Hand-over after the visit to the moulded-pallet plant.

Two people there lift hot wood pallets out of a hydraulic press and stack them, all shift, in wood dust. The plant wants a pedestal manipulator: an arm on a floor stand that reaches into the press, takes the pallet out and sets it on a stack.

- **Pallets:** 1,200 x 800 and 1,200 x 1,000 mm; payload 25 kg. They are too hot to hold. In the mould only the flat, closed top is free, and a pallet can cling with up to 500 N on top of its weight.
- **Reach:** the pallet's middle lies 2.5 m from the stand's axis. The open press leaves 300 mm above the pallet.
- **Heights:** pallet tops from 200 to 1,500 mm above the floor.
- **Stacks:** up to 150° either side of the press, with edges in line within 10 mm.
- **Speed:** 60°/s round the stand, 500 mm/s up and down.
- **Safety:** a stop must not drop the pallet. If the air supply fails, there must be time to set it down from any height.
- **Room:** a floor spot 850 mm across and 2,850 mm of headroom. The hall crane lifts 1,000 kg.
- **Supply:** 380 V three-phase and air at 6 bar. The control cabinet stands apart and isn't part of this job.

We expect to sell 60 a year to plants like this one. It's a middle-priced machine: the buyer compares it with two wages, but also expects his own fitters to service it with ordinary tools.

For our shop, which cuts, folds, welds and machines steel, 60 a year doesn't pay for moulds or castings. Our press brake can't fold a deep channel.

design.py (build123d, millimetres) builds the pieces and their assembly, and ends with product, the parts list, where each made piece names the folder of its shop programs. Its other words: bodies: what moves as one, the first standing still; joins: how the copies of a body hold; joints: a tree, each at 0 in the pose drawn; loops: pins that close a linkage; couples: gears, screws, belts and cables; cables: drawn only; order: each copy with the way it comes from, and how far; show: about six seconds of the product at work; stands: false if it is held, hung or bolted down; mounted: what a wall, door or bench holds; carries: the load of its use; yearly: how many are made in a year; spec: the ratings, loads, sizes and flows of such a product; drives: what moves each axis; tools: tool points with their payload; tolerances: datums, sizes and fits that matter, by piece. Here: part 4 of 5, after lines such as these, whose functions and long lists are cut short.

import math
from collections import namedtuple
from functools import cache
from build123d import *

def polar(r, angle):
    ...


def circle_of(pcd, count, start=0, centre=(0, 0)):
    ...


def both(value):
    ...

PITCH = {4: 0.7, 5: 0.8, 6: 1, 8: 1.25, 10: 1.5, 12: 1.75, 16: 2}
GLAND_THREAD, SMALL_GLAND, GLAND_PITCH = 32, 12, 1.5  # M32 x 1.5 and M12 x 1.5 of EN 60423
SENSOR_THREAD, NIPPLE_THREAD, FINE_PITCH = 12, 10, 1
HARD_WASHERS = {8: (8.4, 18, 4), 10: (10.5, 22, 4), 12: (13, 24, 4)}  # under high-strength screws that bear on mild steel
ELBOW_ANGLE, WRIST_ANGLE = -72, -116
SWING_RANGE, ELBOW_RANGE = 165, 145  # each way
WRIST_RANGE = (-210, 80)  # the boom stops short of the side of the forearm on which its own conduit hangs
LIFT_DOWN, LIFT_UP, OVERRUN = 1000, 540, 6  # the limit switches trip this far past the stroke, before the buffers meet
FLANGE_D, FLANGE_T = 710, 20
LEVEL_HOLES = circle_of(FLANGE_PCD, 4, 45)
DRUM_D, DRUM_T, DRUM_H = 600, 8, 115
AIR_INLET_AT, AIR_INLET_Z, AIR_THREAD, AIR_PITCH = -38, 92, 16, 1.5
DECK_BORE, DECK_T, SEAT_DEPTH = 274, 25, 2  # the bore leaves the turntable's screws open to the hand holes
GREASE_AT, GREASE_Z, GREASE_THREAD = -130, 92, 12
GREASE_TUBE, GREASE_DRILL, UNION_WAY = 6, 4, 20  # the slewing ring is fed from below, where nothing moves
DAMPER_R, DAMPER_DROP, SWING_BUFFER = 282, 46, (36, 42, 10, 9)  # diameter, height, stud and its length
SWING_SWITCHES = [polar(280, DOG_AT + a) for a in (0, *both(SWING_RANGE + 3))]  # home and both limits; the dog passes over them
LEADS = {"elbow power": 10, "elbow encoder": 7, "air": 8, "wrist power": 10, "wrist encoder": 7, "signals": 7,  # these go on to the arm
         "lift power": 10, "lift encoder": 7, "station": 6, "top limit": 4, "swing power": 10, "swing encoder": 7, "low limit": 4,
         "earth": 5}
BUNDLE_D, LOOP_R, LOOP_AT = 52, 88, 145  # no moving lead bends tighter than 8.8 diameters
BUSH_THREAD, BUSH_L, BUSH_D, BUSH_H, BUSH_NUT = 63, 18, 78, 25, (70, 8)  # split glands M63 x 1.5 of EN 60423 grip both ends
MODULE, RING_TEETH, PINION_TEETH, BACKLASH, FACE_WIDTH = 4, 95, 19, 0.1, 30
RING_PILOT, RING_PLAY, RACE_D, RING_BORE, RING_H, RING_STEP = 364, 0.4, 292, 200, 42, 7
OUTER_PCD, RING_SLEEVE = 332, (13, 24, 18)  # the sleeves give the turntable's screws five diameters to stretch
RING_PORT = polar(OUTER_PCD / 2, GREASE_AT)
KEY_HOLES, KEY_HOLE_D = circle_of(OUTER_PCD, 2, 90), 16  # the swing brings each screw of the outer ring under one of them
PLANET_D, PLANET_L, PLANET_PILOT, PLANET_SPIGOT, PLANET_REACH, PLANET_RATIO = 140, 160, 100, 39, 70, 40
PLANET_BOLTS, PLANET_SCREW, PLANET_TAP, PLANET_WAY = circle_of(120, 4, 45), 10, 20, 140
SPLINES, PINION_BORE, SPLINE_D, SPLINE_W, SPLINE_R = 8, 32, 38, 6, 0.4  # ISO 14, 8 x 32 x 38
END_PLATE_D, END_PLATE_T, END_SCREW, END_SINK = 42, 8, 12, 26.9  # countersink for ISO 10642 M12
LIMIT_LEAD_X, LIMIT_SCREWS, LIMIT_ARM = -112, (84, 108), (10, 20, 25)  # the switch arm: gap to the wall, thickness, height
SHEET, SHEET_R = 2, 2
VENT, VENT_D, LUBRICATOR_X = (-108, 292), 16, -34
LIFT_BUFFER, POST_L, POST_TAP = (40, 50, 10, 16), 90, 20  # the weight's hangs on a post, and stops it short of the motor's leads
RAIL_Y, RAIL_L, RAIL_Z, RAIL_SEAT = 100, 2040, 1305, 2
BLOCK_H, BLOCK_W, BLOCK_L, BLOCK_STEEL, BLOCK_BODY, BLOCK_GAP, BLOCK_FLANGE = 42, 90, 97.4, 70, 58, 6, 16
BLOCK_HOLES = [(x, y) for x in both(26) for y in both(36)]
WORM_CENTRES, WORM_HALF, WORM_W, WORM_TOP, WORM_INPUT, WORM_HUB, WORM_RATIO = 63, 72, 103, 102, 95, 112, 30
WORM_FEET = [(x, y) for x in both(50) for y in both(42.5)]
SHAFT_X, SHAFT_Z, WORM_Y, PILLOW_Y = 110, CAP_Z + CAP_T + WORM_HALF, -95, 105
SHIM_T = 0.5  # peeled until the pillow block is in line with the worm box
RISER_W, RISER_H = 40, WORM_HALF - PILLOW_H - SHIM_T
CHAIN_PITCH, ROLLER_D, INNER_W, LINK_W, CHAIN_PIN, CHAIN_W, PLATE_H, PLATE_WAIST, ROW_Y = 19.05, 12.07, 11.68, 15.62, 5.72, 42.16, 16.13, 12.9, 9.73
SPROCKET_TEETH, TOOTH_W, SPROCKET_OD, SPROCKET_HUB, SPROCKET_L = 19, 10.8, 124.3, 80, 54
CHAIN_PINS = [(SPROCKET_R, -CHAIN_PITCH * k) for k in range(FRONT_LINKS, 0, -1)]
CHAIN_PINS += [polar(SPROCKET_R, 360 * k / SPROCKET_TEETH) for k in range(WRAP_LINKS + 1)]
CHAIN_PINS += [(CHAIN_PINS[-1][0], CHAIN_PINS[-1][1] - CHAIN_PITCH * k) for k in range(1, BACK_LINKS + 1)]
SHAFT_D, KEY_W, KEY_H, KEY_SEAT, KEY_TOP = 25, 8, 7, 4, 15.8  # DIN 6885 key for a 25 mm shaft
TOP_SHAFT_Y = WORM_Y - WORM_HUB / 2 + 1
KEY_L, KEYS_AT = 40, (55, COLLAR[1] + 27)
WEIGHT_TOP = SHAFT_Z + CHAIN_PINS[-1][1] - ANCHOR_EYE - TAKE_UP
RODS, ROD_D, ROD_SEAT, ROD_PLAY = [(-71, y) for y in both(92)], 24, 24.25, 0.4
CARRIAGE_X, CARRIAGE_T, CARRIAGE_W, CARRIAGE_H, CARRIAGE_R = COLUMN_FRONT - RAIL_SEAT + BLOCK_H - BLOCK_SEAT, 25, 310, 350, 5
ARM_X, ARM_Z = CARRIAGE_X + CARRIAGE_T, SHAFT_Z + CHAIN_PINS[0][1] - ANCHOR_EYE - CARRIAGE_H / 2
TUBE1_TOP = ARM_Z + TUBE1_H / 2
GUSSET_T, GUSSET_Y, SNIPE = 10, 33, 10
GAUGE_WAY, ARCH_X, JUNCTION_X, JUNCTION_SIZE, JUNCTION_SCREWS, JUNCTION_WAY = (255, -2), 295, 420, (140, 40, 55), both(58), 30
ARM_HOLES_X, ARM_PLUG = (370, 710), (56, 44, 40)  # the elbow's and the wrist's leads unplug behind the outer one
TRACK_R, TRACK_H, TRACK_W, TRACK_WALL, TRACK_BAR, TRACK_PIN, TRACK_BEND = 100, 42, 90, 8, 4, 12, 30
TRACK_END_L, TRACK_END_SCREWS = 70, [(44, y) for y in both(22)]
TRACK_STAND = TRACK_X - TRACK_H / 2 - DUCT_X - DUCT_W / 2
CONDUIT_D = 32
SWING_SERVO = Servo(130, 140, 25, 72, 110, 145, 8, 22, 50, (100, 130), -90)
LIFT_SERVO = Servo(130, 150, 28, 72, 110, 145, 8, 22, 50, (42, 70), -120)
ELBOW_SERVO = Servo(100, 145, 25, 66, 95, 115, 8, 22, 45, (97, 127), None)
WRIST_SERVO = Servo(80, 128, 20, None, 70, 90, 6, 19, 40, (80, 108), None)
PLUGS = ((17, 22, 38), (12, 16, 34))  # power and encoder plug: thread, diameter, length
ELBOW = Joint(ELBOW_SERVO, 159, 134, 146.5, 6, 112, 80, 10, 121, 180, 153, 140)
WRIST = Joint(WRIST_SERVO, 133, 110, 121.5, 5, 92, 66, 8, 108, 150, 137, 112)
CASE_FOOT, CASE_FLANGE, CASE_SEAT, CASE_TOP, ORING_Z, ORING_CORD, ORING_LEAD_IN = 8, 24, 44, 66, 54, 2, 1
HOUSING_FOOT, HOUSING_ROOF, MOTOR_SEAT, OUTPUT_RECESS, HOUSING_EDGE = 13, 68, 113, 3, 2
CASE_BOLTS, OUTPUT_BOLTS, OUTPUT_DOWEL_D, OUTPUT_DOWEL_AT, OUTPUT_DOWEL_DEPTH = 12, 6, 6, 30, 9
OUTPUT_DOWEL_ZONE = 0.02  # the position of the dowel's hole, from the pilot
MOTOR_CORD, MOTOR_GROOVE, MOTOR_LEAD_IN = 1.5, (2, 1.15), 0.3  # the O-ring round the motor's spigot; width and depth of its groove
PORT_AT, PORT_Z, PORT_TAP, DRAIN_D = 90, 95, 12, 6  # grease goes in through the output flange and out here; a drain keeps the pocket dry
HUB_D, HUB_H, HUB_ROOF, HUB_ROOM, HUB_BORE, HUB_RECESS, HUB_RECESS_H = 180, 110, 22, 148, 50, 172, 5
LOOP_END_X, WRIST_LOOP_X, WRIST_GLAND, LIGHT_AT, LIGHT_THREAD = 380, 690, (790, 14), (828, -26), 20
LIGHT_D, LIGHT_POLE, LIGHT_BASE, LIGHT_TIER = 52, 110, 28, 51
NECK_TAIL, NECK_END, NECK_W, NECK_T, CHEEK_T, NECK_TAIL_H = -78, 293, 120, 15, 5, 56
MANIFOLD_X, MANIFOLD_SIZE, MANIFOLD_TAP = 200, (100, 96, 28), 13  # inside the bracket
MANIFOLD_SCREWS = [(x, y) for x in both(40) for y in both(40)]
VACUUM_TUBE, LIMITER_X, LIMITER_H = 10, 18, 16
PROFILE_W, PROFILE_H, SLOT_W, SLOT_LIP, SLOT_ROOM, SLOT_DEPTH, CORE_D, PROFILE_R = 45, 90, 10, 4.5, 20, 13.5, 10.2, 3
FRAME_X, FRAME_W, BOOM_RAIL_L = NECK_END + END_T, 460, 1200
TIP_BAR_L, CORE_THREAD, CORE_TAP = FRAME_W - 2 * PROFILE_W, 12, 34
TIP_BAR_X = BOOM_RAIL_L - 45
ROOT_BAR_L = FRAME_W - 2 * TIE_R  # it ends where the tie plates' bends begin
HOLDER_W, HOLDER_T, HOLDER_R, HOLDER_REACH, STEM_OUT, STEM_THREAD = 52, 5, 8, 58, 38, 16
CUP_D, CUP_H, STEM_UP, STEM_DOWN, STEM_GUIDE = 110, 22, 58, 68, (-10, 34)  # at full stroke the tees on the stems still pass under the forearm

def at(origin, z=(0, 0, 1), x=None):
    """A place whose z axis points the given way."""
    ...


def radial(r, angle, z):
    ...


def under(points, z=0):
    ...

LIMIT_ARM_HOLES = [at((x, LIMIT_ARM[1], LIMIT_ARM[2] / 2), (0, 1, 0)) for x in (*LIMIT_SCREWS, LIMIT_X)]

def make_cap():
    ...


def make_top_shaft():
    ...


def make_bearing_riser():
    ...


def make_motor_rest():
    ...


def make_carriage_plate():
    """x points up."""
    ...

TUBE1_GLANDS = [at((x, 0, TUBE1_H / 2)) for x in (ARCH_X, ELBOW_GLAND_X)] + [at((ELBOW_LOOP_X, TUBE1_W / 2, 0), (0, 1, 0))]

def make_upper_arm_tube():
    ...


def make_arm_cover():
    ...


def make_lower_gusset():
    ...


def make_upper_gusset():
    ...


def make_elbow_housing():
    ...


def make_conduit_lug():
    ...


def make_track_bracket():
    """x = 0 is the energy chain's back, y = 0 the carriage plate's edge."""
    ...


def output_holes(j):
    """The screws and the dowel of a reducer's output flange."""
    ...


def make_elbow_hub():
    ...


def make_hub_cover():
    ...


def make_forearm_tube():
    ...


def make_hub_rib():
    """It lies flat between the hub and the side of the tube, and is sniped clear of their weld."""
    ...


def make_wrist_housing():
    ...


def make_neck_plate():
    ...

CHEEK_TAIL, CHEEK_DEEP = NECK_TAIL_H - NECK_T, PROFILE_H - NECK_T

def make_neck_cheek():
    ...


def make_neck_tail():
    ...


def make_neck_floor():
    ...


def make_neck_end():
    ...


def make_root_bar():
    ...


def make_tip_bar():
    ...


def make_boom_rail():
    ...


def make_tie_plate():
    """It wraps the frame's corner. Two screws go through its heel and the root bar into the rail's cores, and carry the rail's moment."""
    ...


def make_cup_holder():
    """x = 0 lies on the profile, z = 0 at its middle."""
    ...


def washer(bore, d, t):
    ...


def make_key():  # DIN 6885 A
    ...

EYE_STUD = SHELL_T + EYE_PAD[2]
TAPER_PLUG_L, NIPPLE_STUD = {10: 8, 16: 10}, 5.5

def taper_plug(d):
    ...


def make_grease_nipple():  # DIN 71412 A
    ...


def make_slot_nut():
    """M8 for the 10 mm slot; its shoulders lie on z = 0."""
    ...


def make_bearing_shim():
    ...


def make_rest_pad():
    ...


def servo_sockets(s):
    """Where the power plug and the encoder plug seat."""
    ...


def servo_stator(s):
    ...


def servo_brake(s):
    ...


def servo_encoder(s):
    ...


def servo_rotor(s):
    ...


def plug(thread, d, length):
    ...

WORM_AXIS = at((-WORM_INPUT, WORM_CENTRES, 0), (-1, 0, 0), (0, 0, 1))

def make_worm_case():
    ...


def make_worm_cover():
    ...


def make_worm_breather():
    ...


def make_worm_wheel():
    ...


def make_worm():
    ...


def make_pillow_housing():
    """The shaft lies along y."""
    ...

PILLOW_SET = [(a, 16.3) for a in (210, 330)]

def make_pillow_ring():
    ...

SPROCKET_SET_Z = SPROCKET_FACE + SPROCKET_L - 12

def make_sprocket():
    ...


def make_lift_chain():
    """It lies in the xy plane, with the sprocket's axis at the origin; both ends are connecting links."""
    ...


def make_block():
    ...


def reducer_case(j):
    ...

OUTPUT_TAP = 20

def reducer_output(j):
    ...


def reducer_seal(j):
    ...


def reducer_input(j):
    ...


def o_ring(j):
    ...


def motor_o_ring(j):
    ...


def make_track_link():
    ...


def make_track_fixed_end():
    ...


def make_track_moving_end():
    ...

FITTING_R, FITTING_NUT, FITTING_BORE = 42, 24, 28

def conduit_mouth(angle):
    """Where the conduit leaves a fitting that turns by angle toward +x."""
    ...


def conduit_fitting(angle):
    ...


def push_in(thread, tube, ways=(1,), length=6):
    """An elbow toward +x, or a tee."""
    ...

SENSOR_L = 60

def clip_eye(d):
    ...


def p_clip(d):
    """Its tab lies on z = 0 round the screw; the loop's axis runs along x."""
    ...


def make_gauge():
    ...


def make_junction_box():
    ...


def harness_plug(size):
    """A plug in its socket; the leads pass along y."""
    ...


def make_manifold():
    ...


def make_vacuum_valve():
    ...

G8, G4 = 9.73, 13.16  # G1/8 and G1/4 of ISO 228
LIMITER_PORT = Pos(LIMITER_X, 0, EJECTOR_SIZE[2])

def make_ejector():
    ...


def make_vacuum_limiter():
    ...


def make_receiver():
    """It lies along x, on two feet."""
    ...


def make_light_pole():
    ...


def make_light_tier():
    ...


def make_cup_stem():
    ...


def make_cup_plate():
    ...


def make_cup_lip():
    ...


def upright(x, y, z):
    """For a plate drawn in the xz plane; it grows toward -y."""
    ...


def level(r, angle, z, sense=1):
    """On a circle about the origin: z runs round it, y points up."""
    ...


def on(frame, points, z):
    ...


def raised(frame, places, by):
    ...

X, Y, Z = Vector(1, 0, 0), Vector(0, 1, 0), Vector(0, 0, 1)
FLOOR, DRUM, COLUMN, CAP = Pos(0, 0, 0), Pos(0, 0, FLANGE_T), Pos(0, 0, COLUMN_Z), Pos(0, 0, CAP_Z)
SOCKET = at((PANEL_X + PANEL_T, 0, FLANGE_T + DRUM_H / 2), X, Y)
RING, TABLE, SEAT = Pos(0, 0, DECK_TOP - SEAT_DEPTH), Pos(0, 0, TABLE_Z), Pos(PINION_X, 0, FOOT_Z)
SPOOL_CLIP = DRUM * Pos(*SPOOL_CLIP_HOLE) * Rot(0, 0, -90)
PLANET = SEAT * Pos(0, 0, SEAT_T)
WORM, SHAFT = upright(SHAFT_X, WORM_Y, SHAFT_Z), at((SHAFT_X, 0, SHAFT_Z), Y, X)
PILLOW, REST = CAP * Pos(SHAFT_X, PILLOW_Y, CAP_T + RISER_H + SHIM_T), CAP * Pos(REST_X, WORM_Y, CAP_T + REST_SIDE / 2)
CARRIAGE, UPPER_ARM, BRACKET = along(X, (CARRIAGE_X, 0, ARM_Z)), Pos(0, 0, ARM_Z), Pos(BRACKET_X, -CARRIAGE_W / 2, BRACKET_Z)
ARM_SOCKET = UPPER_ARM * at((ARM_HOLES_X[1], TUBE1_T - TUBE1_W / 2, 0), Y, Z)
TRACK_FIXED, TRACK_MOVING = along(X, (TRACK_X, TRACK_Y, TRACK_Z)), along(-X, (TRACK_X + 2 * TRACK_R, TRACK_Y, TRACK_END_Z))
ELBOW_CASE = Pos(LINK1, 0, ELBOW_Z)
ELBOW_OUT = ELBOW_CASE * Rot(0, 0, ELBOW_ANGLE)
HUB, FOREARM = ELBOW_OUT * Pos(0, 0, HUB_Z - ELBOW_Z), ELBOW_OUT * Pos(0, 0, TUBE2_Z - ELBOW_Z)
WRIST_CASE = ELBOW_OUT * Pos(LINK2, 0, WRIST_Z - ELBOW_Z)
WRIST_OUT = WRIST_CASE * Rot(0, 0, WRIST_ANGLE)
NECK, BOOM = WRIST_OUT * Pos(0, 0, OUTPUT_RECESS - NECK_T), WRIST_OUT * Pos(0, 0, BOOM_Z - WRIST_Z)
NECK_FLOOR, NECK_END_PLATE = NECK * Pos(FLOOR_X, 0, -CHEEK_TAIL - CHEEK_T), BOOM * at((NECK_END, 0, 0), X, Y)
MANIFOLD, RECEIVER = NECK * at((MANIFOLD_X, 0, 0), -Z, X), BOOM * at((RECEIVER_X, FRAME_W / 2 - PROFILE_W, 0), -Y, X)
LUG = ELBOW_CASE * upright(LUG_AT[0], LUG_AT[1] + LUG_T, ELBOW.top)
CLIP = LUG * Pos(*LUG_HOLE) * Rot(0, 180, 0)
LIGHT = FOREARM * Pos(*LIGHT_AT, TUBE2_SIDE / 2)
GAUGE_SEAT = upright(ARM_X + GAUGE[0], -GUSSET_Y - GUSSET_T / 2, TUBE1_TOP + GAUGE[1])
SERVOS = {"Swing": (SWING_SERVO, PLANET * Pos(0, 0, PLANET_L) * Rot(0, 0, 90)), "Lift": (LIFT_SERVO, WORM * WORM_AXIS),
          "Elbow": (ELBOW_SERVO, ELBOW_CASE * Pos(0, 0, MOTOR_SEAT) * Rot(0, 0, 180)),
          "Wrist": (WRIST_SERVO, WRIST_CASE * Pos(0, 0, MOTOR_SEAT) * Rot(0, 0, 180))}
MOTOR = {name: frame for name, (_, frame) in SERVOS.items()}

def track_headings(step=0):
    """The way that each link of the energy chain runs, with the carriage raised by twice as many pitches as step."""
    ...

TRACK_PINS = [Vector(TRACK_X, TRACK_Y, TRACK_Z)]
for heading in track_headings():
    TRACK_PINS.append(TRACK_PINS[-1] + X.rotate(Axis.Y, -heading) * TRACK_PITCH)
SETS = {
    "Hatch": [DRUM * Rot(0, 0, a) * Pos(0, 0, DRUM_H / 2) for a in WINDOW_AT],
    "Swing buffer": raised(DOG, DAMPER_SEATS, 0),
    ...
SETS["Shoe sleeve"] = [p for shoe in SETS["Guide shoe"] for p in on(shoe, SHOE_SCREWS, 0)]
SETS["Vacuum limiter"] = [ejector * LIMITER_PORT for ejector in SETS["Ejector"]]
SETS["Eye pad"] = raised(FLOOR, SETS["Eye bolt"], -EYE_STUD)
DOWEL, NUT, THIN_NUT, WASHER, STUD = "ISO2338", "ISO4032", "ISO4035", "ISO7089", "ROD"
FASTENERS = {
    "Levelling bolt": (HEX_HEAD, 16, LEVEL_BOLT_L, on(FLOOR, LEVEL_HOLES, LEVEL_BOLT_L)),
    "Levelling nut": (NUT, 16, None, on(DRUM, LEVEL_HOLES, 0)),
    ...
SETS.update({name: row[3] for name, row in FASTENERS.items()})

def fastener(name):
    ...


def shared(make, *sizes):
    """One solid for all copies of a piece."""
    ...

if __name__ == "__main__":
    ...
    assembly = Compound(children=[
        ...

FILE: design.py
        *[p * shared(fastener, "Carriage anchor screw") for p in SETS["Carriage anchor screw"]],  # Carriage anchor screw
        CAP * make_cap(),  # Cap-1
        WORM * make_worm_case(),  # Worm box case-1
        WORM * Pos(0, 0, WORM_W / 2) * make_worm_cover(),  # Worm box cover-1
        WORM * at((30, WORM_TOP, 0), Y) * make_worm_breather(),  # Worm box breather-1
        WORM * make_worm_wheel(),  # Worm wheel-1
        WORM * WORM_AXIS * make_worm(),  # Worm-1
        REST * make_motor_rest(),  # Motor rest-1
        *[p * shared(make_rest_pad) for p in SETS["Rest pad"]],  # Rest pad
        MOTOR["Lift"] * servo_stator(LIFT_SERVO),  # Lift motor stator-1
        MOTOR["Lift"] * servo_brake(LIFT_SERVO),  # Lift motor brake-1
        MOTOR["Lift"] * servo_encoder(LIFT_SERVO),  # Lift motor encoder-1
        MOTOR["Lift"] * servo_rotor(LIFT_SERVO),  # Lift motor rotor-1
        *[p * shared(fastener, "Lift motor screw") for p in SETS["Lift motor screw"]],  # Lift motor screw
        SHAFT * Pos(0, 0, TOP_SHAFT_Y) * make_top_shaft(),  # Top shaft-1
        *[p * shared(make_key) for p in SETS["Key"]],  # Key
        SHAFT * make_sprocket(),  # Sprocket-1
        PILLOW * Pos(0, 0, -SHIM_T - RISER_H) * make_bearing_riser(),  # Bearing riser-1
        PILLOW * Pos(0, 0, -SHIM_T) * make_bearing_shim(),  # Bearing shim-1
        PILLOW * make_pillow_housing(),  # Pillow housing-1
        SHAFT * Pos(0, 0, PILLOW_Y) * make_pillow_ring(),  # Pillow ring-1
        upright(SHAFT_X, 0, SHAFT_Z) * make_lift_chain(),  # Lift chain-1
        *[p * shared(fastener, "Cap screw") for p in SETS["Cap screw"]],  # Cap screw
        *[p * shared(fastener, "Cap dowel") for p in SETS["Cap dowel"]],  # Cap dowel
        *[p * shared(fastener, "Worm box screw") for p in SETS["Worm box screw"]],  # Worm box screw
        *[p * shared(fastener, "Rest screw") for p in SETS["Rest screw"]],  # Rest screw
        *[p * shared(fastener, "Pillow washer") for p in SETS["Pillow washer"]],  # Pillow washer
        *[p * shared(fastener, "Pillow screw") for p in SETS["Pillow screw"]],  # Pillow screw
        *[p * shared(fastener, "Pillow set screw") for p in SETS["Pillow set screw"]],  # Pillow set screw
        *[p * shared(fastener, "Sprocket screw") for p in SETS["Sprocket screw"]],  # Sprocket screw
        *[p * shared(make_block) for p in SETS["Rail block"]],  # Rail block
        CARRIAGE * make_carriage_plate(),  # Carriage plate-1
        UPPER_ARM * make_upper_arm_tube(),  # Upper arm tube-1
        *[p * shared(make_lower_gusset) for p in SETS["Lower gusset"]],  # Lower gusset
        *[p * shared(make_upper_gusset) for p in SETS["Upper gusset"]],  # Upper gusset
        ELBOW_CASE * make_elbow_housing(),  # Elbow housing-1
        LUG * make_conduit_lug(),  # Conduit lug-1
        CLIP * p_clip(CONDUIT_D),  # Conduit clip-1
        BRACKET * make_track_bracket(),  # Track bracket-1
        TRACK_FIXED * make_track_fixed_end(),  # Track fixed end-1
        *[p * shared(make_track_link) for p in SETS["Track link"]],  # Track link
        TRACK_MOVING * make_track_moving_end(),  # Track moving end-1
        UPPER_ARM * TUBE1_GLANDS[0] * conduit_fitting(0),  # Conduit union-1
        *[p * shared(conduit_fitting, 90) for p in SETS["Conduit elbow"]],  # Conduit elbow
        *[p * shared(conduit_fitting, 45) for p in SETS["Conduit bend"]],  # Conduit bend
        GAUGE_SEAT * make_gauge(),  # Gauge-1
        Pos(JUNCTION_X, 0, TUBE1_TOP) * make_junction_box(),  # Distributor-1
        ARM_SOCKET * harness_plug(ARM_PLUG),  # Arm plug-1
        *[p * shared(fastener, "Arm plug screw") for p in SETS["Arm plug screw"]],  # Arm plug screw
        *[p * shared(make_arm_cover) for p in SETS["Arm cover"]],  # Arm cover
        *[p * shared(fastener, "Arm cover screw") for p in SETS["Arm cover screw"]],  # Arm cover screw
        *[p * shared(fastener, "Block screw") for p in SETS["Block screw"]],  # Block screw
        *[p * shared(fastener, "Bracket screw") for p in SETS["Bracket screw"]],  # Bracket screw
        *[p * shared(fastener, "Fixed end screw") for p in SETS["Fixed end screw"]],  # Fixed end screw
        *[p * shared(fastener, "Moving end screw") for p in SETS["Moving end screw"]],  # Moving end screw
        *[p * shared(fastener, "Distributor screw") for p in SETS["Distributor screw"]],  # Distributor screw

        *[p * shared(fastener, "Clip screw") for p in SETS["Clip screw"]],  # Clip screw
        *[p * shared(fastener, "Clip nut") for p in SETS["Clip nut"]],  # Clip nut
        ELBOW_CASE * reducer_case(ELBOW),  # Elbow reducer case-1
        ELBOW_OUT * reducer_output(ELBOW),  # Elbow reducer output-1
        ELBOW_CASE * Pos(0, 0, CASE_FOOT + 1) * reducer_seal(ELBOW),  # Elbow reducer seal-1
        ELBOW_CASE * Pos(0, 0, ORING_Z) * o_ring(ELBOW),  # Elbow O-ring-1
        ELBOW_CASE * Rot(0, 0, 180) * reducer_input(ELBOW),  # Elbow reducer gear-1
        ELBOW_CASE * Pos(0, 0, MOTOR_SEAT - MOTOR_GROOVE[1] / 2) * motor_o_ring(ELBOW),  # Elbow motor O-ring-1
        *[p * shared(make_grease_nipple) for p in SETS["Elbow grease nipple"]],  # Elbow grease nipple
        *[p * shared(taper_plug, NIPPLE_THREAD) for p in SETS["Elbow grease plug"]],  # Elbow grease plug
        *[p * shared(washer, *HARD_WASHERS[ELBOW.output_screw]) for p in SETS["Elbow washer"]],  # Elbow washer
        *[p * shared(fastener, "Elbow case screw") for p in SETS["Elbow case screw"]],  # Elbow case screw
        *[p * shared(fastener, "Elbow output screw") for p in SETS["Elbow output screw"]],  # Elbow output screw
        *[p * shared(fastener, "Elbow dowel") for p in SETS["Elbow dowel"]],  # Elbow dowel
        *[p * shared(fastener, "Elbow gear screw") for p in SETS["Elbow gear screw"]],  # Elbow gear screw
        MOTOR["Elbow"] * servo_stator(ELBOW_SERVO),  # Elbow motor stator-1
        MOTOR["Elbow"] * servo_brake(ELBOW_SERVO),  # Elbow motor brake-1
        MOTOR["Elbow"] * servo_encoder(ELBOW_SERVO),  # Elbow motor encoder-1
        MOTOR["Elbow"] * servo_rotor(ELBOW_SERVO),  # Elbow motor rotor-1
        *[p * shared(fastener, "Elbow motor screw") for p in SETS["Elbow motor screw"]],  # Elbow motor screw
        HUB * make_elbow_hub(),  # Elbow hub-1
        HUB * Pos(0, 0, HUB_RECESS_H - SHEET) * make_hub_cover(),  # Hub cover-1
        *[p * shared(fastener, "Hub cover screw") for p in SETS["Hub cover screw"]],  # Hub cover screw
        FOREARM * make_forearm_tube(),  # Forearm tube-1
        *[p * shared(make_hub_rib) for p in SETS["Hub rib"]],  # Hub rib
        WRIST_CASE * make_wrist_housing(),  # Wrist housing-1
        WRIST_CASE * reducer_case(WRIST),  # Wrist reducer case-1
        WRIST_OUT * reducer_output(WRIST),  # Wrist reducer output-1
        WRIST_CASE * Pos(0, 0, CASE_FOOT + 1) * reducer_seal(WRIST),  # Wrist reducer seal-1
        WRIST_CASE * Pos(0, 0, ORING_Z) * o_ring(WRIST),  # Wrist O-ring-1
        WRIST_CASE * Rot(0, 0, 180) * reducer_input(WRIST),  # Wrist reducer gear-1
        WRIST_CASE * Pos(0, 0, MOTOR_SEAT - MOTOR_GROOVE[1] / 2) * motor_o_ring(WRIST),  # Wrist motor O-ring-1
        *[p * shared(make_grease_nipple) for p in SETS["Wrist grease nipple"]],  # Wrist grease nipple
        *[p * shared(taper_plug, NIPPLE_THREAD) for p in SETS["Wrist grease plug"]],  # Wrist grease plug
        *[p * shared(washer, *HARD_WASHERS[WRIST.output_screw]) for p in SETS["Wrist washer"]],  # Wrist washer
        *[p * shared(fastener, "Wrist case screw") for p in SETS["Wrist case screw"]],  # Wrist case screw
        *[p * shared(fastener, "Wrist output screw") for p in SETS["Wrist output screw"]],  # Wrist output screw
        *[p * shared(fastener, "Wrist dowel") for p in SETS["Wrist dowel"]],  # Wrist dowel
        *[p * shared(fastener, "Wrist gear screw") for p in SETS["Wrist gear screw"]],  # Wrist gear screw
        MOTOR["Wrist"] * servo_stator(WRIST_SERVO),  # Wrist motor stator-1
        MOTOR["Wrist"] * servo_brake(WRIST_SERVO),  # Wrist motor brake-1
        MOTOR["Wrist"] * servo_encoder(WRIST_SERVO),  # Wrist motor encoder-1
        MOTOR["Wrist"] * servo_rotor(WRIST_SERVO),  # Wrist motor rotor-1
        *[p * shared(fastener, "Wrist motor screw") for p in SETS["Wrist motor screw"]],  # Wrist motor screw
        *[p * shared(plug, *PLUGS[0]) for p in SETS["Power plug"]],  # Power plug
        *[p * shared(plug, *PLUGS[1]) for p in SETS["Encoder plug"]],  # Encoder plug
        LIGHT * make_light_pole(),  # Light pole-1
        LIGHT * Pos(0, 0, LIGHT_POLE + LIGHT_BASE) * shared(make_light_tier),  # Green light-1
        LIGHT * Pos(0, 0, LIGHT_POLE + LIGHT_BASE + LIGHT_TIER) * shared(make_light_tier),  # Amber light-1
        LIGHT * Pos(0, 0, LIGHT_POLE + LIGHT_BASE + 2 * LIGHT_TIER) * shared(make_light_tier),  # Red light-1
        NECK * make_neck_plate(),  # Neck plate-1
        *[p * shared(make_neck_cheek) for p in SETS["Neck cheek"]],  # Neck cheek
        NECK * at((NECK_TAIL, 0, -CHEEK_TAIL / 2), X, Y) * make_neck_tail(),  # Neck tail-1
        NECK_FLOOR * make_neck_floor(),  # Neck floor-1
        NECK_END_PLATE * make_neck_end(),  # Neck end-1
        *[p * shared(make_vacuum_valve) for p in SETS["Vacuum valve"]],  # Vacuum valve
        *[p * shared(make_ejector) for p in SETS["Ejector"]],  # Ejector
        *[p * shared(make_vacuum_limiter) for p in SETS["Vacuum limiter"]],  # Vacuum limiter
        MANIFOLD * make_manifold(),  # Manifold-1
        RECEIVER * make_receiver(),  # Receiver-1
        BOOM * Pos(FRAME_X + PROFILE_W / 2, -ROOT_BAR_L / 2, 0) * Rot(0, 0, 90) * make_root_bar(),  # Root bar-1
        *[p * shared(make_boom_rail) for p in SETS["Boom rail"]],  # Boom rail
        BOOM * Pos(FRAME_X + PROFILE_W + TIP_BAR_X, -TIP_BAR_L / 2, 0) * Rot(0, 0, 90) * make_tip_bar(),  # Tip bar-1
        *[p * shared(make_tie_plate) for p in SETS["Tie plate"]],  # Tie plate
        *[p * shared(make_slot_nut) for p in SETS["Root slot nut"]],  # Root slot nut
        *[p * shared(make_slot_nut) for p in SETS["Rail slot nut"]],  # Rail slot nut
        *[p * shared(make_cup_holder) for p in SETS["Cup holder"]],  # Cup holder
        *[p * shared(make_cup_stem) for p in SETS["Cup stem"]],  # Cup stem
        *[p * shared(make_cup_plate) for p in SETS["Cup plate"]],  # Cup plate
        *[p * shared(make_cup_lip) for p in SETS["Cup lip"]],  # Cup lip
        *[p * shared(push_in, G8, VACUUM_TUBE, both(1)) for p in SETS["Cup tee"]],  # Cup tee
        *[p * shared(push_in, G8, VACUUM_TUBE) for p in SETS["Cup elbow"]],  # Cup elbow
        *[p * shared(fastener, "Valve screw") for p in SETS["Valve screw"]],  # Valve screw
        *[p * shared(fastener, "Ejector screw") for p in SETS["Ejector screw"]],  # Ejector screw
        *[p * shared(fastener, "Manifold screw") for p in SETS["Manifold screw"]],  # Manifold screw
        *[p * shared(fastener, "Receiver screw") for p in SETS["Receiver screw"]],  # Receiver screw
        *[p * shared(fastener, "Root washer") for p in SETS["Root washer"]],  # Root washer
        *[p * shared(fastener, "Root screw") for p in SETS["Root screw"]],  # Root screw
        *[p * shared(fastener, "Tie screw") for p in SETS["Tie screw"]],  # Tie screw
        *[p * shared(fastener, "Core screw") for p in SETS["Core screw"]],  # Core screw
        *[p * shared(fastener, "Tip screw") for p in SETS["Tip screw"]],  # Tip screw
        *[p * shared(fastener, "Holder screw") for p in SETS["Holder screw"]],  # Holder screw
        *[p * shared(fastener, "Lower stem nut") for p in SETS["Lower stem nut"]],  # Lower stem nut
        *[p * shared(fastener, "Upper stem nut") for p in SETS["Upper stem nut"]],  # Upper stem nut
    ])


# Pieces

STEEL, SHEET_STEEL, PROFILE = "mild steel S235", "steel DC01", "aluminium 6063-T6"
BLACK, WHITE, ORANGE = "#17181a paint", "#ece9e2 paint", "#e2440e paint"
PLASTIC, RUBBER = "black plastic", "black rubber"


def made(material, finish, *names):
    return {name: {"folder": name.lower().replace(" ", "_").replace("-", "_"), "material": material, "finish": finish} for name in names}


def bought(what, material, finish, grams, threads=()):
    return {"bought": what, "material": material, "finish": finish, "grams": grams, **({"threads": list(threads)} if threads else {})}


def xyz(v):
    return [round(c, 4) + 0 for c in v]


def tapped(places, d, length, pitch=None, male=False):
    """Threads that go down the z axis of each place."""
    return [{"male": male, "d": d, "pitch": pitch or PITCH[d], "from": xyz(p.position), "to": xyz((p * Pos(0, 0, -length)).position)}
            for p in places]


def stud(d, length, pitch=None, top=0):
    return tapped([Pos(0, 0, top)], d, length, pitch, True)


def standard_name(standard, d, length, _):
    return f"{standard} {'' if standard == DOWEL else 'M'}{d}" + (f"x{length}" if length else "")


def servo_pieces(name, rating, grams):
    s = SERVOS[name][0]
    what = f"AC servo motor {rating}, 3000 rpm, {s.frame} frame, with shaft seal, 24 V brake, absolute encoder and thermal protector"
    sockets = [t for p, (d, _, _) in zip(servo_sockets(s), PLUGS) for t in tapped([p * Pos(0, 0, 8)], d, 8, FINE_PITCH, True)]
    return {f"{name} motor stator": bought(what, "steel", BLACK, grams[0], sockets),
            f"{name} motor brake": bought(what, "steel", BLACK, grams[1]),
            f"{name} motor encoder": bought(what, "aluminium", BLACK, grams[2]),
            f"{name} motor rotor": bought(what, "steel", "steel", grams[3], tapped(under([(0, 0)], -s.reach), 6, 18))}


def hard_washer(d, grams):
    return bought("hardened washer M{}, {} x {} x {}, 350 HV".format(d, *HARD_WASHERS[d]), "steel", "blackened steel", grams)


def screw_plug(d, pitch, grams):
    return bought(f"taper screw plug DIN906 M{d}x{pitch}, steel", "steel", "blackened steel", grams, stud(d, TAPER_PLUG_L[d], pitch))


def reducer_pieces(name, j, size, grams):
    what = f"cycloidal reducer size {size}, {j.ratio}:1, with main bearings"
    return {f"{name} reducer case": bought(what, "steel", "blackened steel", grams[0]),
            f"{name} reducer output": bought(what, "steel", "steel", grams[1], tapped(under(output_holes(j)[0]), j.output_screw, OUTPUT_TAP)
                                             + tapped(under([(0, 0)]), NIPPLE_THREAD, PORT_TAP, FINE_PITCH)),
            f"{name} reducer gear": bought(what, "steel", "steel", grams[2]),
            f"{name} reducer seal": bought(what, "rubber NBR", RUBBER, 18),
            f"{name} O-ring": bought(what, "rubber NBR", RUBBER, 1.5),
            f"{name} motor O-ring": {"bought": f"ORING {j.servo.pilot}x{MOTOR_CORD}", "material": "rubber NBR"},
            f"{name} washer": hard_washer(j.output_screw, grams[3]),
            f"{name} grease nipple": bought("straight cone-headed grease nipple M10x1", "steel", "zinc steel", 6,
                                            stud(NIPPLE_THREAD, NIPPLE_STUD, FINE_PITCH)),
            f"{name} grease plug": screw_plug(NIPPLE_THREAD, FINE_PITCH, 4)}


SLEWING = f"crossed roller slewing ring {RACE_D}, external gear m{MODULE} z{RING_TEETH}, hardened and sealed"
PLANETARY = (f"planetary gearbox {PLANET_D}, {PLANET_RATIO}:1, splined shaft {SPLINES} x {PINION_BORE} x {SPLINE_D}, "
             "470 N m rated, 750 N m peak, 12.5 kN radial, 3 arcmin")
WORM_BOX = f"worm gearbox size {WORM_CENTRES}, {WORM_RATIO}:1, hollow shaft {SHAFT_D}"
ENERGY_CHAIN = f"energy chain {TRACK_H - 2 * TRACK_BAR} x {TRACK_W - 2 * TRACK_WALL}, R{TRACK_R}"
CONNECTOR = "modular heavy-duty connector 24B with latched hood: 12 poles 830 V 40 A, 75 poles 50 V 4 A, and earth"
PILLOW_BLOCK, TRIM = "pillow block UCP205", "rubber edge trim band, U section, cut to length"
STACK_LIGHT, STATION, CUP = "stack light 24 V 3 W on a pole, three tiers", "control station 24 V with emergency stop", f"flat suction cup {CUP_D}, G1/4"
END_BUFFER = "polyurethane buffer 40 x 50 M10, 25 stroke, 150 J"
CONDUIT_THREAD = stud(GLAND_THREAD, 10, GLAND_PITCH)
G8_PITCH, G4_PITCH = 0.907, 1.337

PIECES = {
    **made(STEEL, BLACK, "Floor flange", "Drum", "Socket panel", "Deck", "Bush hanger", "Skirt ring", "Turntable", "Gearbox seat",
           "Counterweight", "Motor rest", "Bearing riser", "Buffer post", "Rail stop", "Tie plate", "Spool head", "Spool barrel",
           "Spool floor"),
    **made("structural steel S355", BLACK, "Cup holder", "Stop block", "Swing dog"),
    **made(SHEET_STEEL, BLACK, "Hatch"),
    **made(STEEL, WHITE, "Skirt", "Rear skirt", "Column foot", "Left shell", "Right shell", "Column face", "Column rib", "Top bar", "Duct",
           "Eye pad", "Switch arm", "Cap", "Neck plate", "Neck cheek", "Neck tail", "Neck floor", "Neck end"),
    **made(SHEET_STEEL, WHITE, "Chain box", "Motor cover", "Cover lid", "Service cover", "Cable guard"),
    **made(SHEET_STEEL, "light grey paint", "Rating plate"),
    **made(STEEL, ORANGE, "Carriage plate", "Upper arm tube", "Lower gusset", "Upper gusset", "Elbow housing", "Conduit lug",
           "Track bracket", "Elbow hub", "Forearm tube", "Hub rib", "Wrist housing"),
    **made(SHEET_STEEL, ORANGE, "Hub cover", "Arm cover"),
    **made("alloy steel 42CrMo4", "steel", "Pinion"),
    **made("alloy steel 42CrMo4", ORANGE, "Chain anchor"),
    **made("alloy steel 42CrMo4", "blackened steel", "Take-up anchor"),
    **made("steel C45", "steel", "Top shaft", "Guide rod"),
    **made("steel C45", "zinc steel", "End plate"),
    **made("acetal (POM)", "white plastic", "Guide shoe"),
    **made(PROFILE, "aluminium", "Root bar", "Tip bar", "Boom rail"),
    **{name: {"bought": standard_name(*row)} for name, row in FASTENERS.items()},
    **servo_pieces("Swing", "1.5 kW 4.8 N m", (4300, 2000, 220, 2300)),
    **servo_pieces("Lift", "2 kW 6.4 N m", (4800, 2000, 240, 2500)),
    **servo_pieces("Elbow", "1 kW 3.2 N m", (2600, 1100, 170, 1600)),
    **servo_pieces("Wrist", "750 W 2.4 N m", (1500, 700, 200, 950)),
    **reducer_pieces("Elbow", ELBOW, 42, (2300, 4000, 160, 9)),
    **reducer_pieces("Wrist", WRIST, 25, (1500, 2700, 150, 6)),
    "Slewing outer ring": bought(SLEWING, "steel", "steel", 12500, tapped(under([RING_PORT]), NIPPLE_THREAD, PORT_TAP, FINE_PITCH)),
    "Slewing inner ring": bought(SLEWING, "steel", "steel", 11600),
    "Ring sleeve": bought("hardened spacer sleeve M12, {} x {} x {}".format(*RING_SLEEVE), "steel", "blackened steel", 45),
    "Seat washer": hard_washer(12, 10),
    "Foot plug": screw_plug(KEY_HOLE_D, GLAND_PITCH, 12),
    "Swing gearbox case": bought(PLANETARY, "steel", "blackened steel", 10000,
                                 tapped(on(FLOOR, circle_of(SWING_SERVO.pcd, 4, 45), PLANET_L), SWING_SERVO.screw,
                                        20) + tapped(under(PLANET_BOLTS), PLANET_SCREW, PLANET_TAP)),
    "Swing gearbox output": bought(PLANETARY, "steel", "steel", 5200, tapped(under([(0, 0)], -PLANET_REACH), END_SCREW, 28)),
    "Swing gearbox input": bought(PLANETARY, "steel", "steel", 600),
    "Worm box case": bought(WORM_BOX, "aluminium", BLACK, 3600,
                            tapped(on(WORM_AXIS, circle_of(LIFT_SERVO.pcd, 4, 45), 0), LIFT_SERVO.screw,
                                   15) + tapped([at((x, -WORM_HALF, z), -Y) for x, z in WORM_FEET], 8, 16)),
    "Worm box cover": bought(WORM_BOX, "aluminium", "aluminium", 70),
    "Worm box breather": bought(WORM_BOX, "steel", BLACK, 60),
    "Worm wheel": bought(WORM_BOX, "steel", "steel", 2300),
    "Worm": bought(WORM_BOX, "steel", "steel", 700),
    "Pillow housing": bought(PILLOW_BLOCK, "cast iron", BLACK, 720),
    "Pillow ring": bought(PILLOW_BLOCK, "steel", "steel", 150, tapped([radial(16.8, a, z) for a, z in PILLOW_SET], 6, 4.3)),
    "Sprocket": bought(f"duplex sprocket 12B-2, {SPROCKET_TEETH} hardened teeth, bore {SHAFT_D}", "steel", "blackened steel", 2700,
                       tapped([radial(SPROCKET_HUB / 2, 90, SPROCKET_SET_Z)], 8, (SPROCKET_HUB - SHAFT_D) / 2)),
    "Lift chain": bought(f"duplex roller chain 12B-2, {len(CHAIN_PINS) - 1} links", "steel", "blackened steel", 4800),
    "Key": bought(f"parallel key DIN 6885 A {KEY_W}x{KEY_H}x{KEY_L}", "steel", "steel", 17),
    "Bearing shim": bought(f"laminated peel shim {SHIM_T} for UCP205", "steel", "steel", 20),
    "Rest pad": bought("self-adhesive cellular rubber pad 20 x 42 x 15", "foam", RUBBER, 3),
    "Cable bush": bought(f"split cable gland M{BUSH_THREAD} with strain relief insert, {len(LEADS)} ways", "PA6-GF30", PLASTIC, 140,
                         stud(BUSH_THREAD, BUSH_L, GLAND_PITCH)),
    "Bush nut": bought(f"split gland lock nut M{BUSH_THREAD}", "PA6-GF30", PLASTIC, 14,
                       tapped(under([(0, 0)]), BUSH_THREAD, BUSH_NUT[1], GLAND_PITCH)),
    "Spool clip": bought(f"P-clip {BUNDLE_D}", "steel", "blackened steel", 45),
    **{f"{name} trim": bought(TRIM, "rubber", RUBBER, grams) for name, grams in (("Rib", 10), ("Swing", 6), ("Inlet", 13), ("Outlet", 7))},
    "Shoe sleeve": bought("steel spacer sleeve M8, 12 x 20", "steel", "zinc steel", 9),
    "Rail": bought(f"profile rail size 30, {RAIL_L} long, hardened and ground", "steel", "steel", 9100),
    "Rail block": bought("flanged ball block size 30 with seals", "steel", "blackened steel", 1150,
                         tapped(on(FLOOR, BLOCK_HOLES, BLOCK_H), 10, BLOCK_FLANGE)),
    "Eye bolt": bought("swivel lifting eye M12, 750 kg in any direction", "steel", "zinc steel", 200, stud(12, EYE_STUD)),
    "Swing buffer": bought("one-shot thermoplastic crash damper 36 x 42 M10, 22 stroke, 450 J at 30 kN", "TPU", PLASTIC, 50,
                           stud(*SWING_BUFFER[2:])),
    **{name: bought(END_BUFFER, "TPU", PLASTIC, 90, stud(*LIFT_BUFFER[2:])) for name in ("Carriage buffer", "Weight buffer")},
    "Track link": bought(ENERGY_CHAIN + ", link", "PA6-GF30", PLASTIC, 70),
    "Track fixed end": bought(ENERGY_CHAIN + ", fixed end bracket", "PA6-GF30", PLASTIC, 110),
    "Track moving end": bought(ENERGY_CHAIN + ", moving end bracket with conduit socket", "PA6-GF30", PLASTIC, 110,
                               tapped(on(FLOOR, TRACK_END_SCREWS, TRACK_BAR - TRACK_H / 2), 5, TRACK_BAR + TRACK_STAND)),
    "Conduit union": bought("straight conduit fitting M32", "PA6", PLASTIC, 25, CONDUIT_THREAD),
    "Conduit elbow": bought("90 degree swivel conduit fitting M32", "PA6", PLASTIC, 50, CONDUIT_THREAD),
    "Conduit bend": bought("45 degree swivel conduit fitting M32", "PA6", PLASTIC, 50, CONDUIT_THREAD),
    "Conduit clip": bought(f"P-clip {CONDUIT_D}", "steel", "blackened steel", 30),
    "Motor gland": bought("cable gland M32 for two cables", "PA6", PLASTIC, 20, stud(GLAND_THREAD, 8, GLAND_PITCH)),
    "Small gland": bought("cable gland M12", "PA6", PLASTIC, 3, stud(SMALL_GLAND, 8, GLAND_PITCH)),
    "Power plug": bought("keyed circular plug M17, 7 pins, 630 V 20 A", "zinc", PLASTIC, 45,
                         tapped(under([(0, 0)]), PLUGS[0][0], 9, FINE_PITCH)),
    "Encoder plug": bought("keyed circular plug M12, 8 pins", "zinc", PLASTIC, 18, tapped(under([(0, 0)]), PLUGS[1][0], 9, FINE_PITCH)),
    "Base socket": bought(CONNECTOR, "aluminium", "dark grey paint", 380),
    "Base plug": bought(CONNECTOR, "aluminium", "dark grey paint", 480),
    "Duct plug": bought("modular connector, plug and socket: 8 poles 830 V 16 A, 32 poles 50 V 4 A, 8 mm air, and earth", "PC",
                        "grey plastic", 210),
    "Arm plug": bought("modular connector, plug and socket: 8 poles 830 V 16 A, 20 poles 50 V 4 A, and earth", "PC", "grey plastic", 160),
    "Proximity switch": bought("inductive proximity switch M12, 4 mm range, 24 V PNP", "brass", "nickel", 35,
                               stud(SENSOR_THREAD, SENSOR_L - 8, FINE_PITCH, SENSOR_L - 8)),
    "Button panel": bought(STATION, "ABS", PLASTIC, 190),
    "Stop button": bought(STATION, "ABS", "red plastic", 12),
    "Light pole": bought(STACK_LIGHT, "aluminium", "aluminium", 190, stud(LIGHT_THREAD, 10, GLAND_PITCH)),
    "Green light": bought(STACK_LIGHT, "PC", "#19d45a plastic", 60),
    "Amber light": bought(STACK_LIGHT, "PC", "#f2b705 plastic", 60),
    "Red light": bought(STACK_LIGHT, "PC", "#c8141e plastic", 60),
    "Distributor": bought("junction box with terminal strip for 24 V, and air manifold", "PBT-GF30", "#ece9e2 plastic", 320),
    "Gauge": bought("pressure gauge 50, 0 to 10 bar, back entry", "steel", "#a89f88 paint", 130, stud(NIPPLE_THREAD, GUSSET_T, FINE_PITCH)),
    "Vent": bought("vent plug M16", "PA6", "grey plastic", 7, stud(VENT_D, 12, GLAND_PITCH)),
    "Lubricator": bought("single-point lubricator 60 ml", "PA6", "yellow plastic", 120, stud(NIPPLE_THREAD, 12, FINE_PITCH)),
    "Air inlet": bought("push-in bulkhead elbow M16, tube 10 outside and 8 inside", "brass", "nickel", 45, stud(AIR_THREAD, 6, AIR_PITCH)),
    "Purge inlet": bought("push-in throttle elbow M10x1, tube 8", "brass", "nickel", 24, stud(NIPPLE_THREAD, 6, FINE_PITCH)),
    "Grease inlet": bought(f"bulkhead grease nipple M12x1.5 with push-in fitting for 80 bar, tube {GREASE_TUBE}", "steel", "zinc steel", 18,
                           stud(GREASE_THREAD, DRUM_T, AIR_PITCH)),
    "Ring union": bought(f"straight push-in grease fitting M10x1 for 80 bar, tube {GREASE_TUBE}", "brass", "nickel", 16,
                         stud(NIPPLE_THREAD, 6, FINE_PITCH)),
    "Manifold": bought("air manifold with non-return valve, 24 V supply pressure switch and plug-in signal terminals", "aluminium", "aluminium",
                       560, tapped(under(MANIFOLD_SCREWS), 6, MANIFOLD_TAP)),
    "Receiver": bought("air receiver 4 l for 10 bar, with feet, drain and two push-in fittings", "aluminium", "aluminium", 1650),
    "Vacuum valve": bought("twin solenoid valve 24 V 2 x 2 W: suction normally open, blow-off normally closed; ported from below", "aluminium",
                           "aluminium", 110),
    "Ejector": bought("two-stage high-flow vacuum ejector for 6 bar: 80 l/min of air, 170 l/min of suction, 0.6 bar at most; with blow-off "
                      "port, filter, silencer and 24 V vacuum switch", "aluminium", BLACK, 160, tapped([LIMITER_PORT], G8, 8, G8_PITCH)),
    "Vacuum limiter": bought("vacuum relief valve G1/8, set to 0.3 bar", "brass", "nickel", 18, stud(G8, 6, G8_PITCH)),
    "Root slot nut": bought("slot nut M8 for 10 mm slot", "steel", "zinc steel", 16, tapped([Pos(0, 0, 1.8)], 8, 9.3)),
    "Rail slot nut": bought("slot nut M8 for 10 mm slot", "steel", "zinc steel", 16, tapped([Pos(0, 0, 1.8)], 8, 9.3)),
    "Cup stem": bought("spring plunger for suction cups M16, 20 stroke", "steel", "nickel", 150,
                       stud(STEM_THREAD, STEM_GUIDE[1] - STEM_GUIDE[0], GLAND_PITCH, STEM_GUIDE[1])
                       + tapped(under([(0, 0)], -STEM_DOWN), G4, 12, G4_PITCH) + tapped([Pos(0, 0, STEM_UP)], G8, 8, G8_PITCH)),
    "Cup plate": bought(CUP, "aluminium", BLACK, 220, stud(G4, 9, G4_PITCH, 9)),
    "Cup lip": bought(CUP, "silicone", RUBBER, 55),
    "Cup tee": bought(f"push-in swivel tee G1/8, tube {VACUUM_TUBE}", "PBT-GF30", PLASTIC, 20, stud(G8, 6, G8_PITCH)),
    "Cup elbow": bought(f"push-in swivel elbow G1/8, tube {VACUUM_TUBE}", "PBT-GF30", PLASTIC, 15, stud(G8, 6, G8_PITCH)),
}
PIECES["Floor flange"]["threads"] = tapped(on(FLOOR, LEVEL_HOLES, FLANGE_T), 16, FLANGE_T)
PIECES["Deck"]["threads"] = tapped(on(FLOOR, SWING_SWITCHES, DECK_T), SENSOR_THREAD, DECK_T, FINE_PITCH)
PIECES["Switch arm"]["threads"] = tapped(LIMIT_ARM_HOLES[-1:], SENSOR_THREAD, LIMIT_ARM[1] - LIMIT_ARM[0], FINE_PITCH)


def every(*names):
    """All copies of the pieces named; the name of one copy stands for itself."""
    return [copy for name in names for copy in ([f"{name}-{k + 1}" for k in range(len(SETS.get(name, [0])))] if name in PIECES else [name])]


def motor(name):
    return [f"{name} motor {part}" for part in ("stator", "brake", "encoder", "rotor")]


def motor_case(name):
    k = list(SERVOS).index(name) + 1
    return *motor(name)[:3], f"{name} motor screw", f"Power plug-{k}", f"Encoder plug-{k}"


def reducer(name):
    return f"{name} reducer case", f"{name} reducer seal", f"{name} O-ring"


def joint_case(name):
    return *reducer(name), f"{name} case screw", f"{name} motor O-ring", f"{name} grease plug", *motor_case(name)


def joint_output(name):
    return [f"{name} {part}" for part in ("reducer output", "output screw", "washer", "dowel", "grease nipple")]


# Bodies and joints

TRIMS = ("Rib trim", "Swing trim", "Inlet trim", "Outlet trim")
TRACK_BODIES = [f"track {k + 1}" for k in range(len(SETS["Track link"]))]
BODIES = {
    "base": every("Floor flange"),
    "column": every("Slewing inner ring", "Turntable", "Ring sleeve", "Turntable screw", "Gearbox seat", "Seat washer", "Seat screw",
                    "Spool head", "Spool barrel", "Spool floor", "Spool screw", "Spool clip", "Spool clip screw", "Cable bush-2", "Bush nut-2",
                    "Jack screw", "Earth washer-2", "Earth screw-2", "Service cover", "Service screw", "Rating plate", "Plate screw",
                    *TRIMS, "Rest pad",
                    "Bearing shim", "Swing gearbox case", "Gearbox screw", "Swing dog", "Dog screw", "Swing buffer", *motor_case("Swing"),
                    "Column foot", "Foot screw", "Foot dowel", "Foot plug", "Left shell", "Right shell", "Column face", "Column rib",
                    "Top bar", "Cable guard", "Guard screw", "Duct", "Duct plug", "Duct plug screw", "Chain box", "Box screw",
                    "Motor cover", "Cover lid", "Cover screw", "Vent", "Vent nut", "Lubricator", "Lubricator nut", "Button panel",
                    "Stop button", "Panel screw", "Rail", "Rail screw", "Rail stop", "Rail stop screw", "Eye bolt", "Eye pad",
                    "Small gland-1", "Small gland-2", "Motor gland-1", "Switch arm", "Switch arm screw", "Proximity switch-4",
                    "Proximity switch-5", "Switch nut-4", "Switch nut-5", "Buffer post", "Post screw", "Weight buffer", "Carriage buffer",
                    "Guide rod", "Cap", "Cap screw", "Cap dowel", "Worm box case", "Worm box cover", "Worm box breather", "Worm box screw",
                    "Motor rest", "Rest screw", *motor_case("Lift"), "Bearing riser", "Pillow housing", "Pillow washer", "Pillow screw",
                    "Track fixed end", "Fixed end screw",
                    "Lift chain"),
    "pinion": every("Swing gearbox output", "Pinion", "End plate-1", "End screw-1"),
    "swing rotor": every("Swing motor rotor", "Swing gearbox input"),
    "top shaft": every("Top shaft", "Key", "Worm wheel", "Sprocket", "Sprocket screw", "Pillow ring", "Pillow set screw", "End plate-2",
                       "End screw-2"),
    "lift rotor": every("Lift motor rotor", "Worm"),
    "counterweight": every("Counterweight", "Guide shoe", "Shoe sleeve", "Shoe washer", "Shoe screw", "Take-up anchor", "Take-up stud",
                           "Take-up nut", "Take-up lock nut"),
    "upper arm": every("Carriage plate", "Rail block", "Block screw", "Chain anchor", "Carriage anchor screw", "Upper arm tube",
                       "Lower gusset", "Upper gusset", "Elbow housing", "Conduit lug", "Conduit clip",
                       "Clip screw", "Clip nut", "Track bracket", "Bracket screw", "Track moving end", "Moving end screw", "Conduit union",
                       "Conduit elbow-1", "Motor gland-2", "Small gland-3", "Gauge", "Distributor",
                       "Distributor screw", "Arm plug", "Arm plug screw", *every("Arm cover")[:-1], *every("Arm cover screw")[:-2],
                       *joint_case("Elbow")),
    "elbow rotor": every("Elbow motor rotor", "Elbow reducer gear", "Elbow gear screw"),
    "forearm": every("Elbow hub", *joint_output("Elbow"), "Hub cover", "Hub cover screw", "Hub rib", "Forearm tube", "Arm cover-3",
                     *every("Arm cover screw")[-2:], "Wrist housing", "Conduit bend-1", "Conduit bend-3", "Motor gland-3",
                     "Light pole", "Green light", "Amber light", "Red light", *joint_case("Wrist")),
    "wrist rotor": every("Wrist motor rotor", "Wrist reducer gear", "Wrist gear screw"),
    "boom": every("Neck plate", *joint_output("Wrist"), "Neck cheek", "Neck tail", "Neck floor", "Neck end", "Conduit bend-2", "Manifold",
                  "Manifold screw", "Receiver", "Receiver screw", "Vacuum valve", "Valve screw", "Ejector", "Vacuum limiter",
                  "Ejector screw", "Root bar", "Root washer", "Root screw", "Root slot nut", "Boom rail", "Rail slot nut", "Tip bar",
                  "Tip screw", "Tie plate", "Tie screw", "Core screw", "Cup holder", "Holder screw", "Cup stem",
                  "Lower stem nut", "Upper stem nut", "Cup plate", "Cup lip", "Cup tee", "Cup elbow"),
    **{body: [link] for body, link in zip(TRACK_BODIES, every("Track link"))},
}


def joint(name, kind, parent, child, frame, travel=None, **more):
    return {"name": name, "type": kind, "on": parent, "moves": child, "at": xyz(frame.position), "axis": xyz(frame.z_axis.direction),
            **({"range": list(travel)} if travel else {}), **more}


def track_bends(step=0):
    headings = [-90] + track_headings(step)
    return [b - a for a, b in zip(headings, headings[1:])]


TRACK_PLAY = 2

JOINTS = [
    joint("swing", "hinge", "base", "column", TABLE, both(SWING_RANGE)),
    joint("lift", "slide", "column", "upper arm", Pos(CARRIAGE_X, 0, ARM_Z), (-LIFT_DOWN, LIFT_UP)),
    joint("elbow", "hinge", "upper arm", "forearm", ELBOW_CASE, [a - ELBOW_ANGLE for a in both(ELBOW_RANGE)],
          after={"wrist": -WRIST_ANGLE}),
    joint("wrist", "hinge", "forearm", "boom", WRIST_CASE, [a - WRIST_ANGLE for a in WRIST_RANGE], after={"elbow": -ELBOW_ANGLE}),
    joint("pinion", "hinge", "column", "pinion", PLANET),
    joint("swing rotor", "hinge", "column", "swing rotor", MOTOR["Swing"]),
    joint("top shaft", "hinge", "column", "top shaft", WORM),
    joint("lift rotor", "hinge", "column", "lift rotor", MOTOR["Lift"]),
    joint("counterweight", "slide", "column", "counterweight", at((*RODS[0], WEIGHT_TOP), -Z), (-LIFT_DOWN, LIFT_UP)),
    joint("elbow rotor", "hinge", "upper arm", "elbow rotor", MOTOR["Elbow"]),
    joint("wrist rotor", "hinge", "forearm", "wrist rotor", MOTOR["Wrist"]),
    *[joint(body, "hinge", parent, body, at(pin, -Y), (-bend - TRACK_PLAY, TRACK_BEND - bend + TRACK_PLAY), limp=True)
      for body, parent, pin, bend in zip(TRACK_BODIES, ["column"] + TRACK_BODIES, TRACK_PINS, track_bends())],
]


def geared(follows, drive, ratio, a, b, **more):
    return {"follows": follows, "drive": drive, "ratio": ratio, "between": every(a, b), **more}


COUPLES = [
    geared("pinion", "swing", RING_TEETH / PINION_TEETH, "Pinion", "Slewing outer ring"),
    geared("swing rotor", "pinion", PLANET_RATIO, "Swing gearbox input", "Swing gearbox output", unit=True),
    {"follows": "top shaft", "drive": "lift", "ratio": 360 / (SPROCKET_TEETH * CHAIN_PITCH), "cable": True},
    {"follows": "counterweight", "drive": "lift", "ratio": 1, "cable": True},
    geared("lift rotor", "top shaft", WORM_RATIO, "Worm", "Worm wheel", unit=True),
    geared("elbow rotor", "elbow", ELBOW.ratio, "Elbow reducer gear", "Elbow reducer output", unit=True),
    geared("wrist rotor", "wrist", WRIST.ratio, "Wrist reducer gear", "Wrist reducer output", unit=True),
]


def joined(kind, piece, *others):
    return [[a, b, kind] for a in every(piece) for b in every(*others)]


JOINS = [
    *joined("weld", "Floor flange", "Drum", "Socket panel"), *joined("weld", "Deck", "Drum", "Stop block", "Bush hanger", "Skirt ring"),
    *joined("weld", "Left shell", "Eye pad-1"), *joined("weld", "Right shell", "Eye pad-2"),
    *joined("weld", "Left shell", "Right shell", "Column foot", "Column face", "Column rib", "Top bar", "Duct"),
    *joined("weld", "Right shell", "Column foot", "Column face", "Column rib", "Top bar"),
    *joined("weld", "Column face", "Column foot"), *joined("weld", "Motor cover", "Cover lid"),
    *joined("weld", "Carriage plate", "Upper arm tube", "Lower gusset", "Upper gusset"),
    *joined("weld", "Upper arm tube", "Lower gusset", "Upper gusset", "Elbow housing"), *joined("weld", "Elbow housing", "Conduit lug"),
    *joined("weld", "Forearm tube", "Elbow hub", "Wrist housing"), *joined("weld", "Hub rib", "Elbow hub", "Forearm tube"),
    *joined("weld", "Neck cheek", "Neck plate", "Neck tail", "Neck floor", "Neck end"),
    *joined("weld", "Neck plate", "Neck tail", "Neck end"),
    *joined("weld", "Spool barrel", "Spool head", "Spool floor"), *joined("glue", "Motor rest", "Rest pad"),
    # Dowels are m6 in H7, a light drive fit; a blind hole keeps each one in
    *joined("press", "Turntable", "Foot dowel"), *joined("press", "Top bar", "Cap dowel-1"), *joined("press", "Column face", "Cap dowel-2"),
    *joined("press", "Elbow dowel", "Elbow reducer output"), *joined("press", "Wrist dowel", "Wrist reducer output"),
]


def output_tolerances(j, top):
    """A reducer's output flange lies on the seat, is centred by the pilot and is clocked by the dowel."""
    seat, (dowel,) = top - OUTPUT_RECESS, output_holes(j)[1]
    return {"datums": [xyz((0, j.output_pcd / 2, seat)), xyz((j.output / 2, 0, seat + OUTPUT_RECESS / 2))],
            "features": [{"at": xyz((*dowel, seat - OUTPUT_DOWEL_DEPTH / 2)), "size": "H7", "position": OUTPUT_DOWEL_ZONE}]}


TOLERANCES = {
    "Elbow hub": output_tolerances(ELBOW, HUB_H), "Neck plate": output_tolerances(WRIST, NECK_T),
    # Turntable, column and cap are bolted up before painting, have their dowel holes reamed through, and stay a set
    "together": [["Turntable", "Column foot"], ["Cap", "Top bar"], ["Cap", "Column face"]],
}

# Cables. A way is a list of (body, point, direction)

BEND = 3.6  # diameters


def bent(body, d, *corners):
    """Straights from corner to corner, joined by bends."""
    points = [Vector(c) for c in corners]
    ways = [(b - a).normalized() for a, b in zip(points, points[1:])]
    rows = [(body, points[0], ways[0])]
    for corner, u, v in zip(points[1:], ways, ways[1:]):
        reach = BEND * d * math.tan(math.radians(u.get_angle(v)) / 2)
        rows += [(body, corner - u * reach, u), (body, corner + v * reach, v)]
    return rows + [(body, points[-1], ways[-1])]


def hanging(before, free, after):
    """A smooth curve through the free points (body, point), from one way into another."""
    points = [before[-1][1], *[Vector(p) for _, p in free], after[0][1]]
    return before + [(body, b, ((b - a).normalized() + (c - b).normalized()).normalized())
                     for (body, _), a, b, c in zip(free, points, points[1:], points[2:])] + after


def points_in(frame, *points):
    return [(frame * Pos(*p)).position for p in points]


def out_of(body, *places):
    return [(body, p.position, p.z_axis.direction) for p in places]


def back(rows):
    return [(body, p, -way) for body, p, way in rows[::-1]]


def beside(rows, angle, r=8):
    """One lead's place in the bundle that follows rows."""
    side, result = Plane(rows[0][1], z_dir=rows[0][2]).x_dir.rotate(Axis((0, 0, 0), rows[0][2]), angle), []
    for body, p, way in rows:
        side = (side - way * side.dot(way)).normalized()
        result.append((body, p + side * r, way))
    return result


def cable(d, finish, *ways):
    rows = [row for way in ways for row in way]
    rows = [row for row, last in zip(rows, [None] + rows) if not last or (row[1] - last[1]).length > 1]
    return {"d": d, "finish": finish, "through": [[body, xyz(p), xyz(way)] for body, p, way in rows]}


def through_fitting(body, frame, angle):
    return out_of(body, frame * Pos(0, 0, -10), frame * Pos(0, 0, 6), frame * conduit_mouth(angle / 2) * Pos(0, 0, -FITTING_NUT),
                  frame * conduit_mouth(angle) * Pos(0, 0, -20))


ARCH_START, ARCH_END = TRACK_MOVING * at((TRACK_END_L, 0, 0), X), UPPER_ARM * TUBE1_GLANDS[0]
ARCH_CREST = [at((205, -196, 1808), (8, 2, 3)), at((278, -98, 1806), (3, 8, -2))]  # it swings wide of the cap at the top of the stroke
ARCH = out_of("upper arm", ARCH_START, *ARCH_CREST, at(ARCH_END.position + Z * 85, -Z))
ARCH += back(out_of("upper arm", ARCH_END * Pos(0, 0, -10), ARCH_END * Pos(0, 0, 10)))
CLIP_EYE = (CLIP * clip_eye(CONDUIT_D)).position
# The elbow's conduit has 860 mm from its clip to a fitting that points upward: too short to sag to the boom at any angle
ELBOW_LOOP = hanging(through_fitting("upper arm", SETS["Conduit elbow"][0], 90)
                     + [("upper arm", Vector(1000, 116, 1578), Vector(4, 0, 3).normalized()), ("upper arm", CLIP_EYE, X)],
                     [("forearm", p) for p in points_in(FOREARM, (30, 166, 194), (120, 94, 118), (130, -92, 60), (220, -174, 68),
                                                        (342, -132, 122))],
                     back(through_fitting("forearm", SETS["Conduit bend"][2], 45)))
WRIST_LOOP = hanging(through_fitting("forearm", SETS["Conduit bend"][0], 45),
                     [("forearm", (1385, -640, 1538)), ("forearm", (1500, -690, 1435)), ("forearm", (1556, -755, 1245)),
                      ("forearm", (1460, -835, 1108))],
                     back(through_fitting("boom", SETS["Conduit bend"][1], 45)))

TERMINALS, EARTH_LUG, RUN_Z = SOCKET * Pos(0, 0, -12), Pos(0, 0, 7.6), 268


def rolling_loop():
    """The bundle's way from bush to bush: along the drum's wall, round the U, back round the spool to its clip, and up the axis."""
    low, eye, rise = FLANGE_T + BUNDLE_D / 2 + 0.5, (SPOOL_CLIP * clip_eye(BUNDLE_D)).position.Z, math.pi * LOOP_R / 2
    places = raised(FLOOR, SETS["Cable bush"][:1], BUSH_H) + [level(3 * LOOP_R, LOOP_AT - a, low) for a in (40, 20)]
    places += [Pos(*polar(2 * LOOP_R, LOOP_AT)) * level(LOOP_R, LOOP_AT + a, low) for a in range(0, 180, 30)]
    places += [level(LOOP_R, LOOP_AT * k / 5, low, -1) for k in range(5, 0, -1)]
    for slope in range(0, 91, 15):
        up, on_round = polar(1, slope)
        untwisted = Rot(-slope, 0, 0) * Rot(0, 0, 90 * on_round ** 2)
        places.append(Pos(LOOP_R / 2, 0) * level(LOOP_R / 2, -180 * on_round, eye + rise * (1 - up), -1) * untwisted)
    return places


SWING_LOOP = rolling_loop()
FEED_X = 212  # where the leads turn from the socket toward the hanger
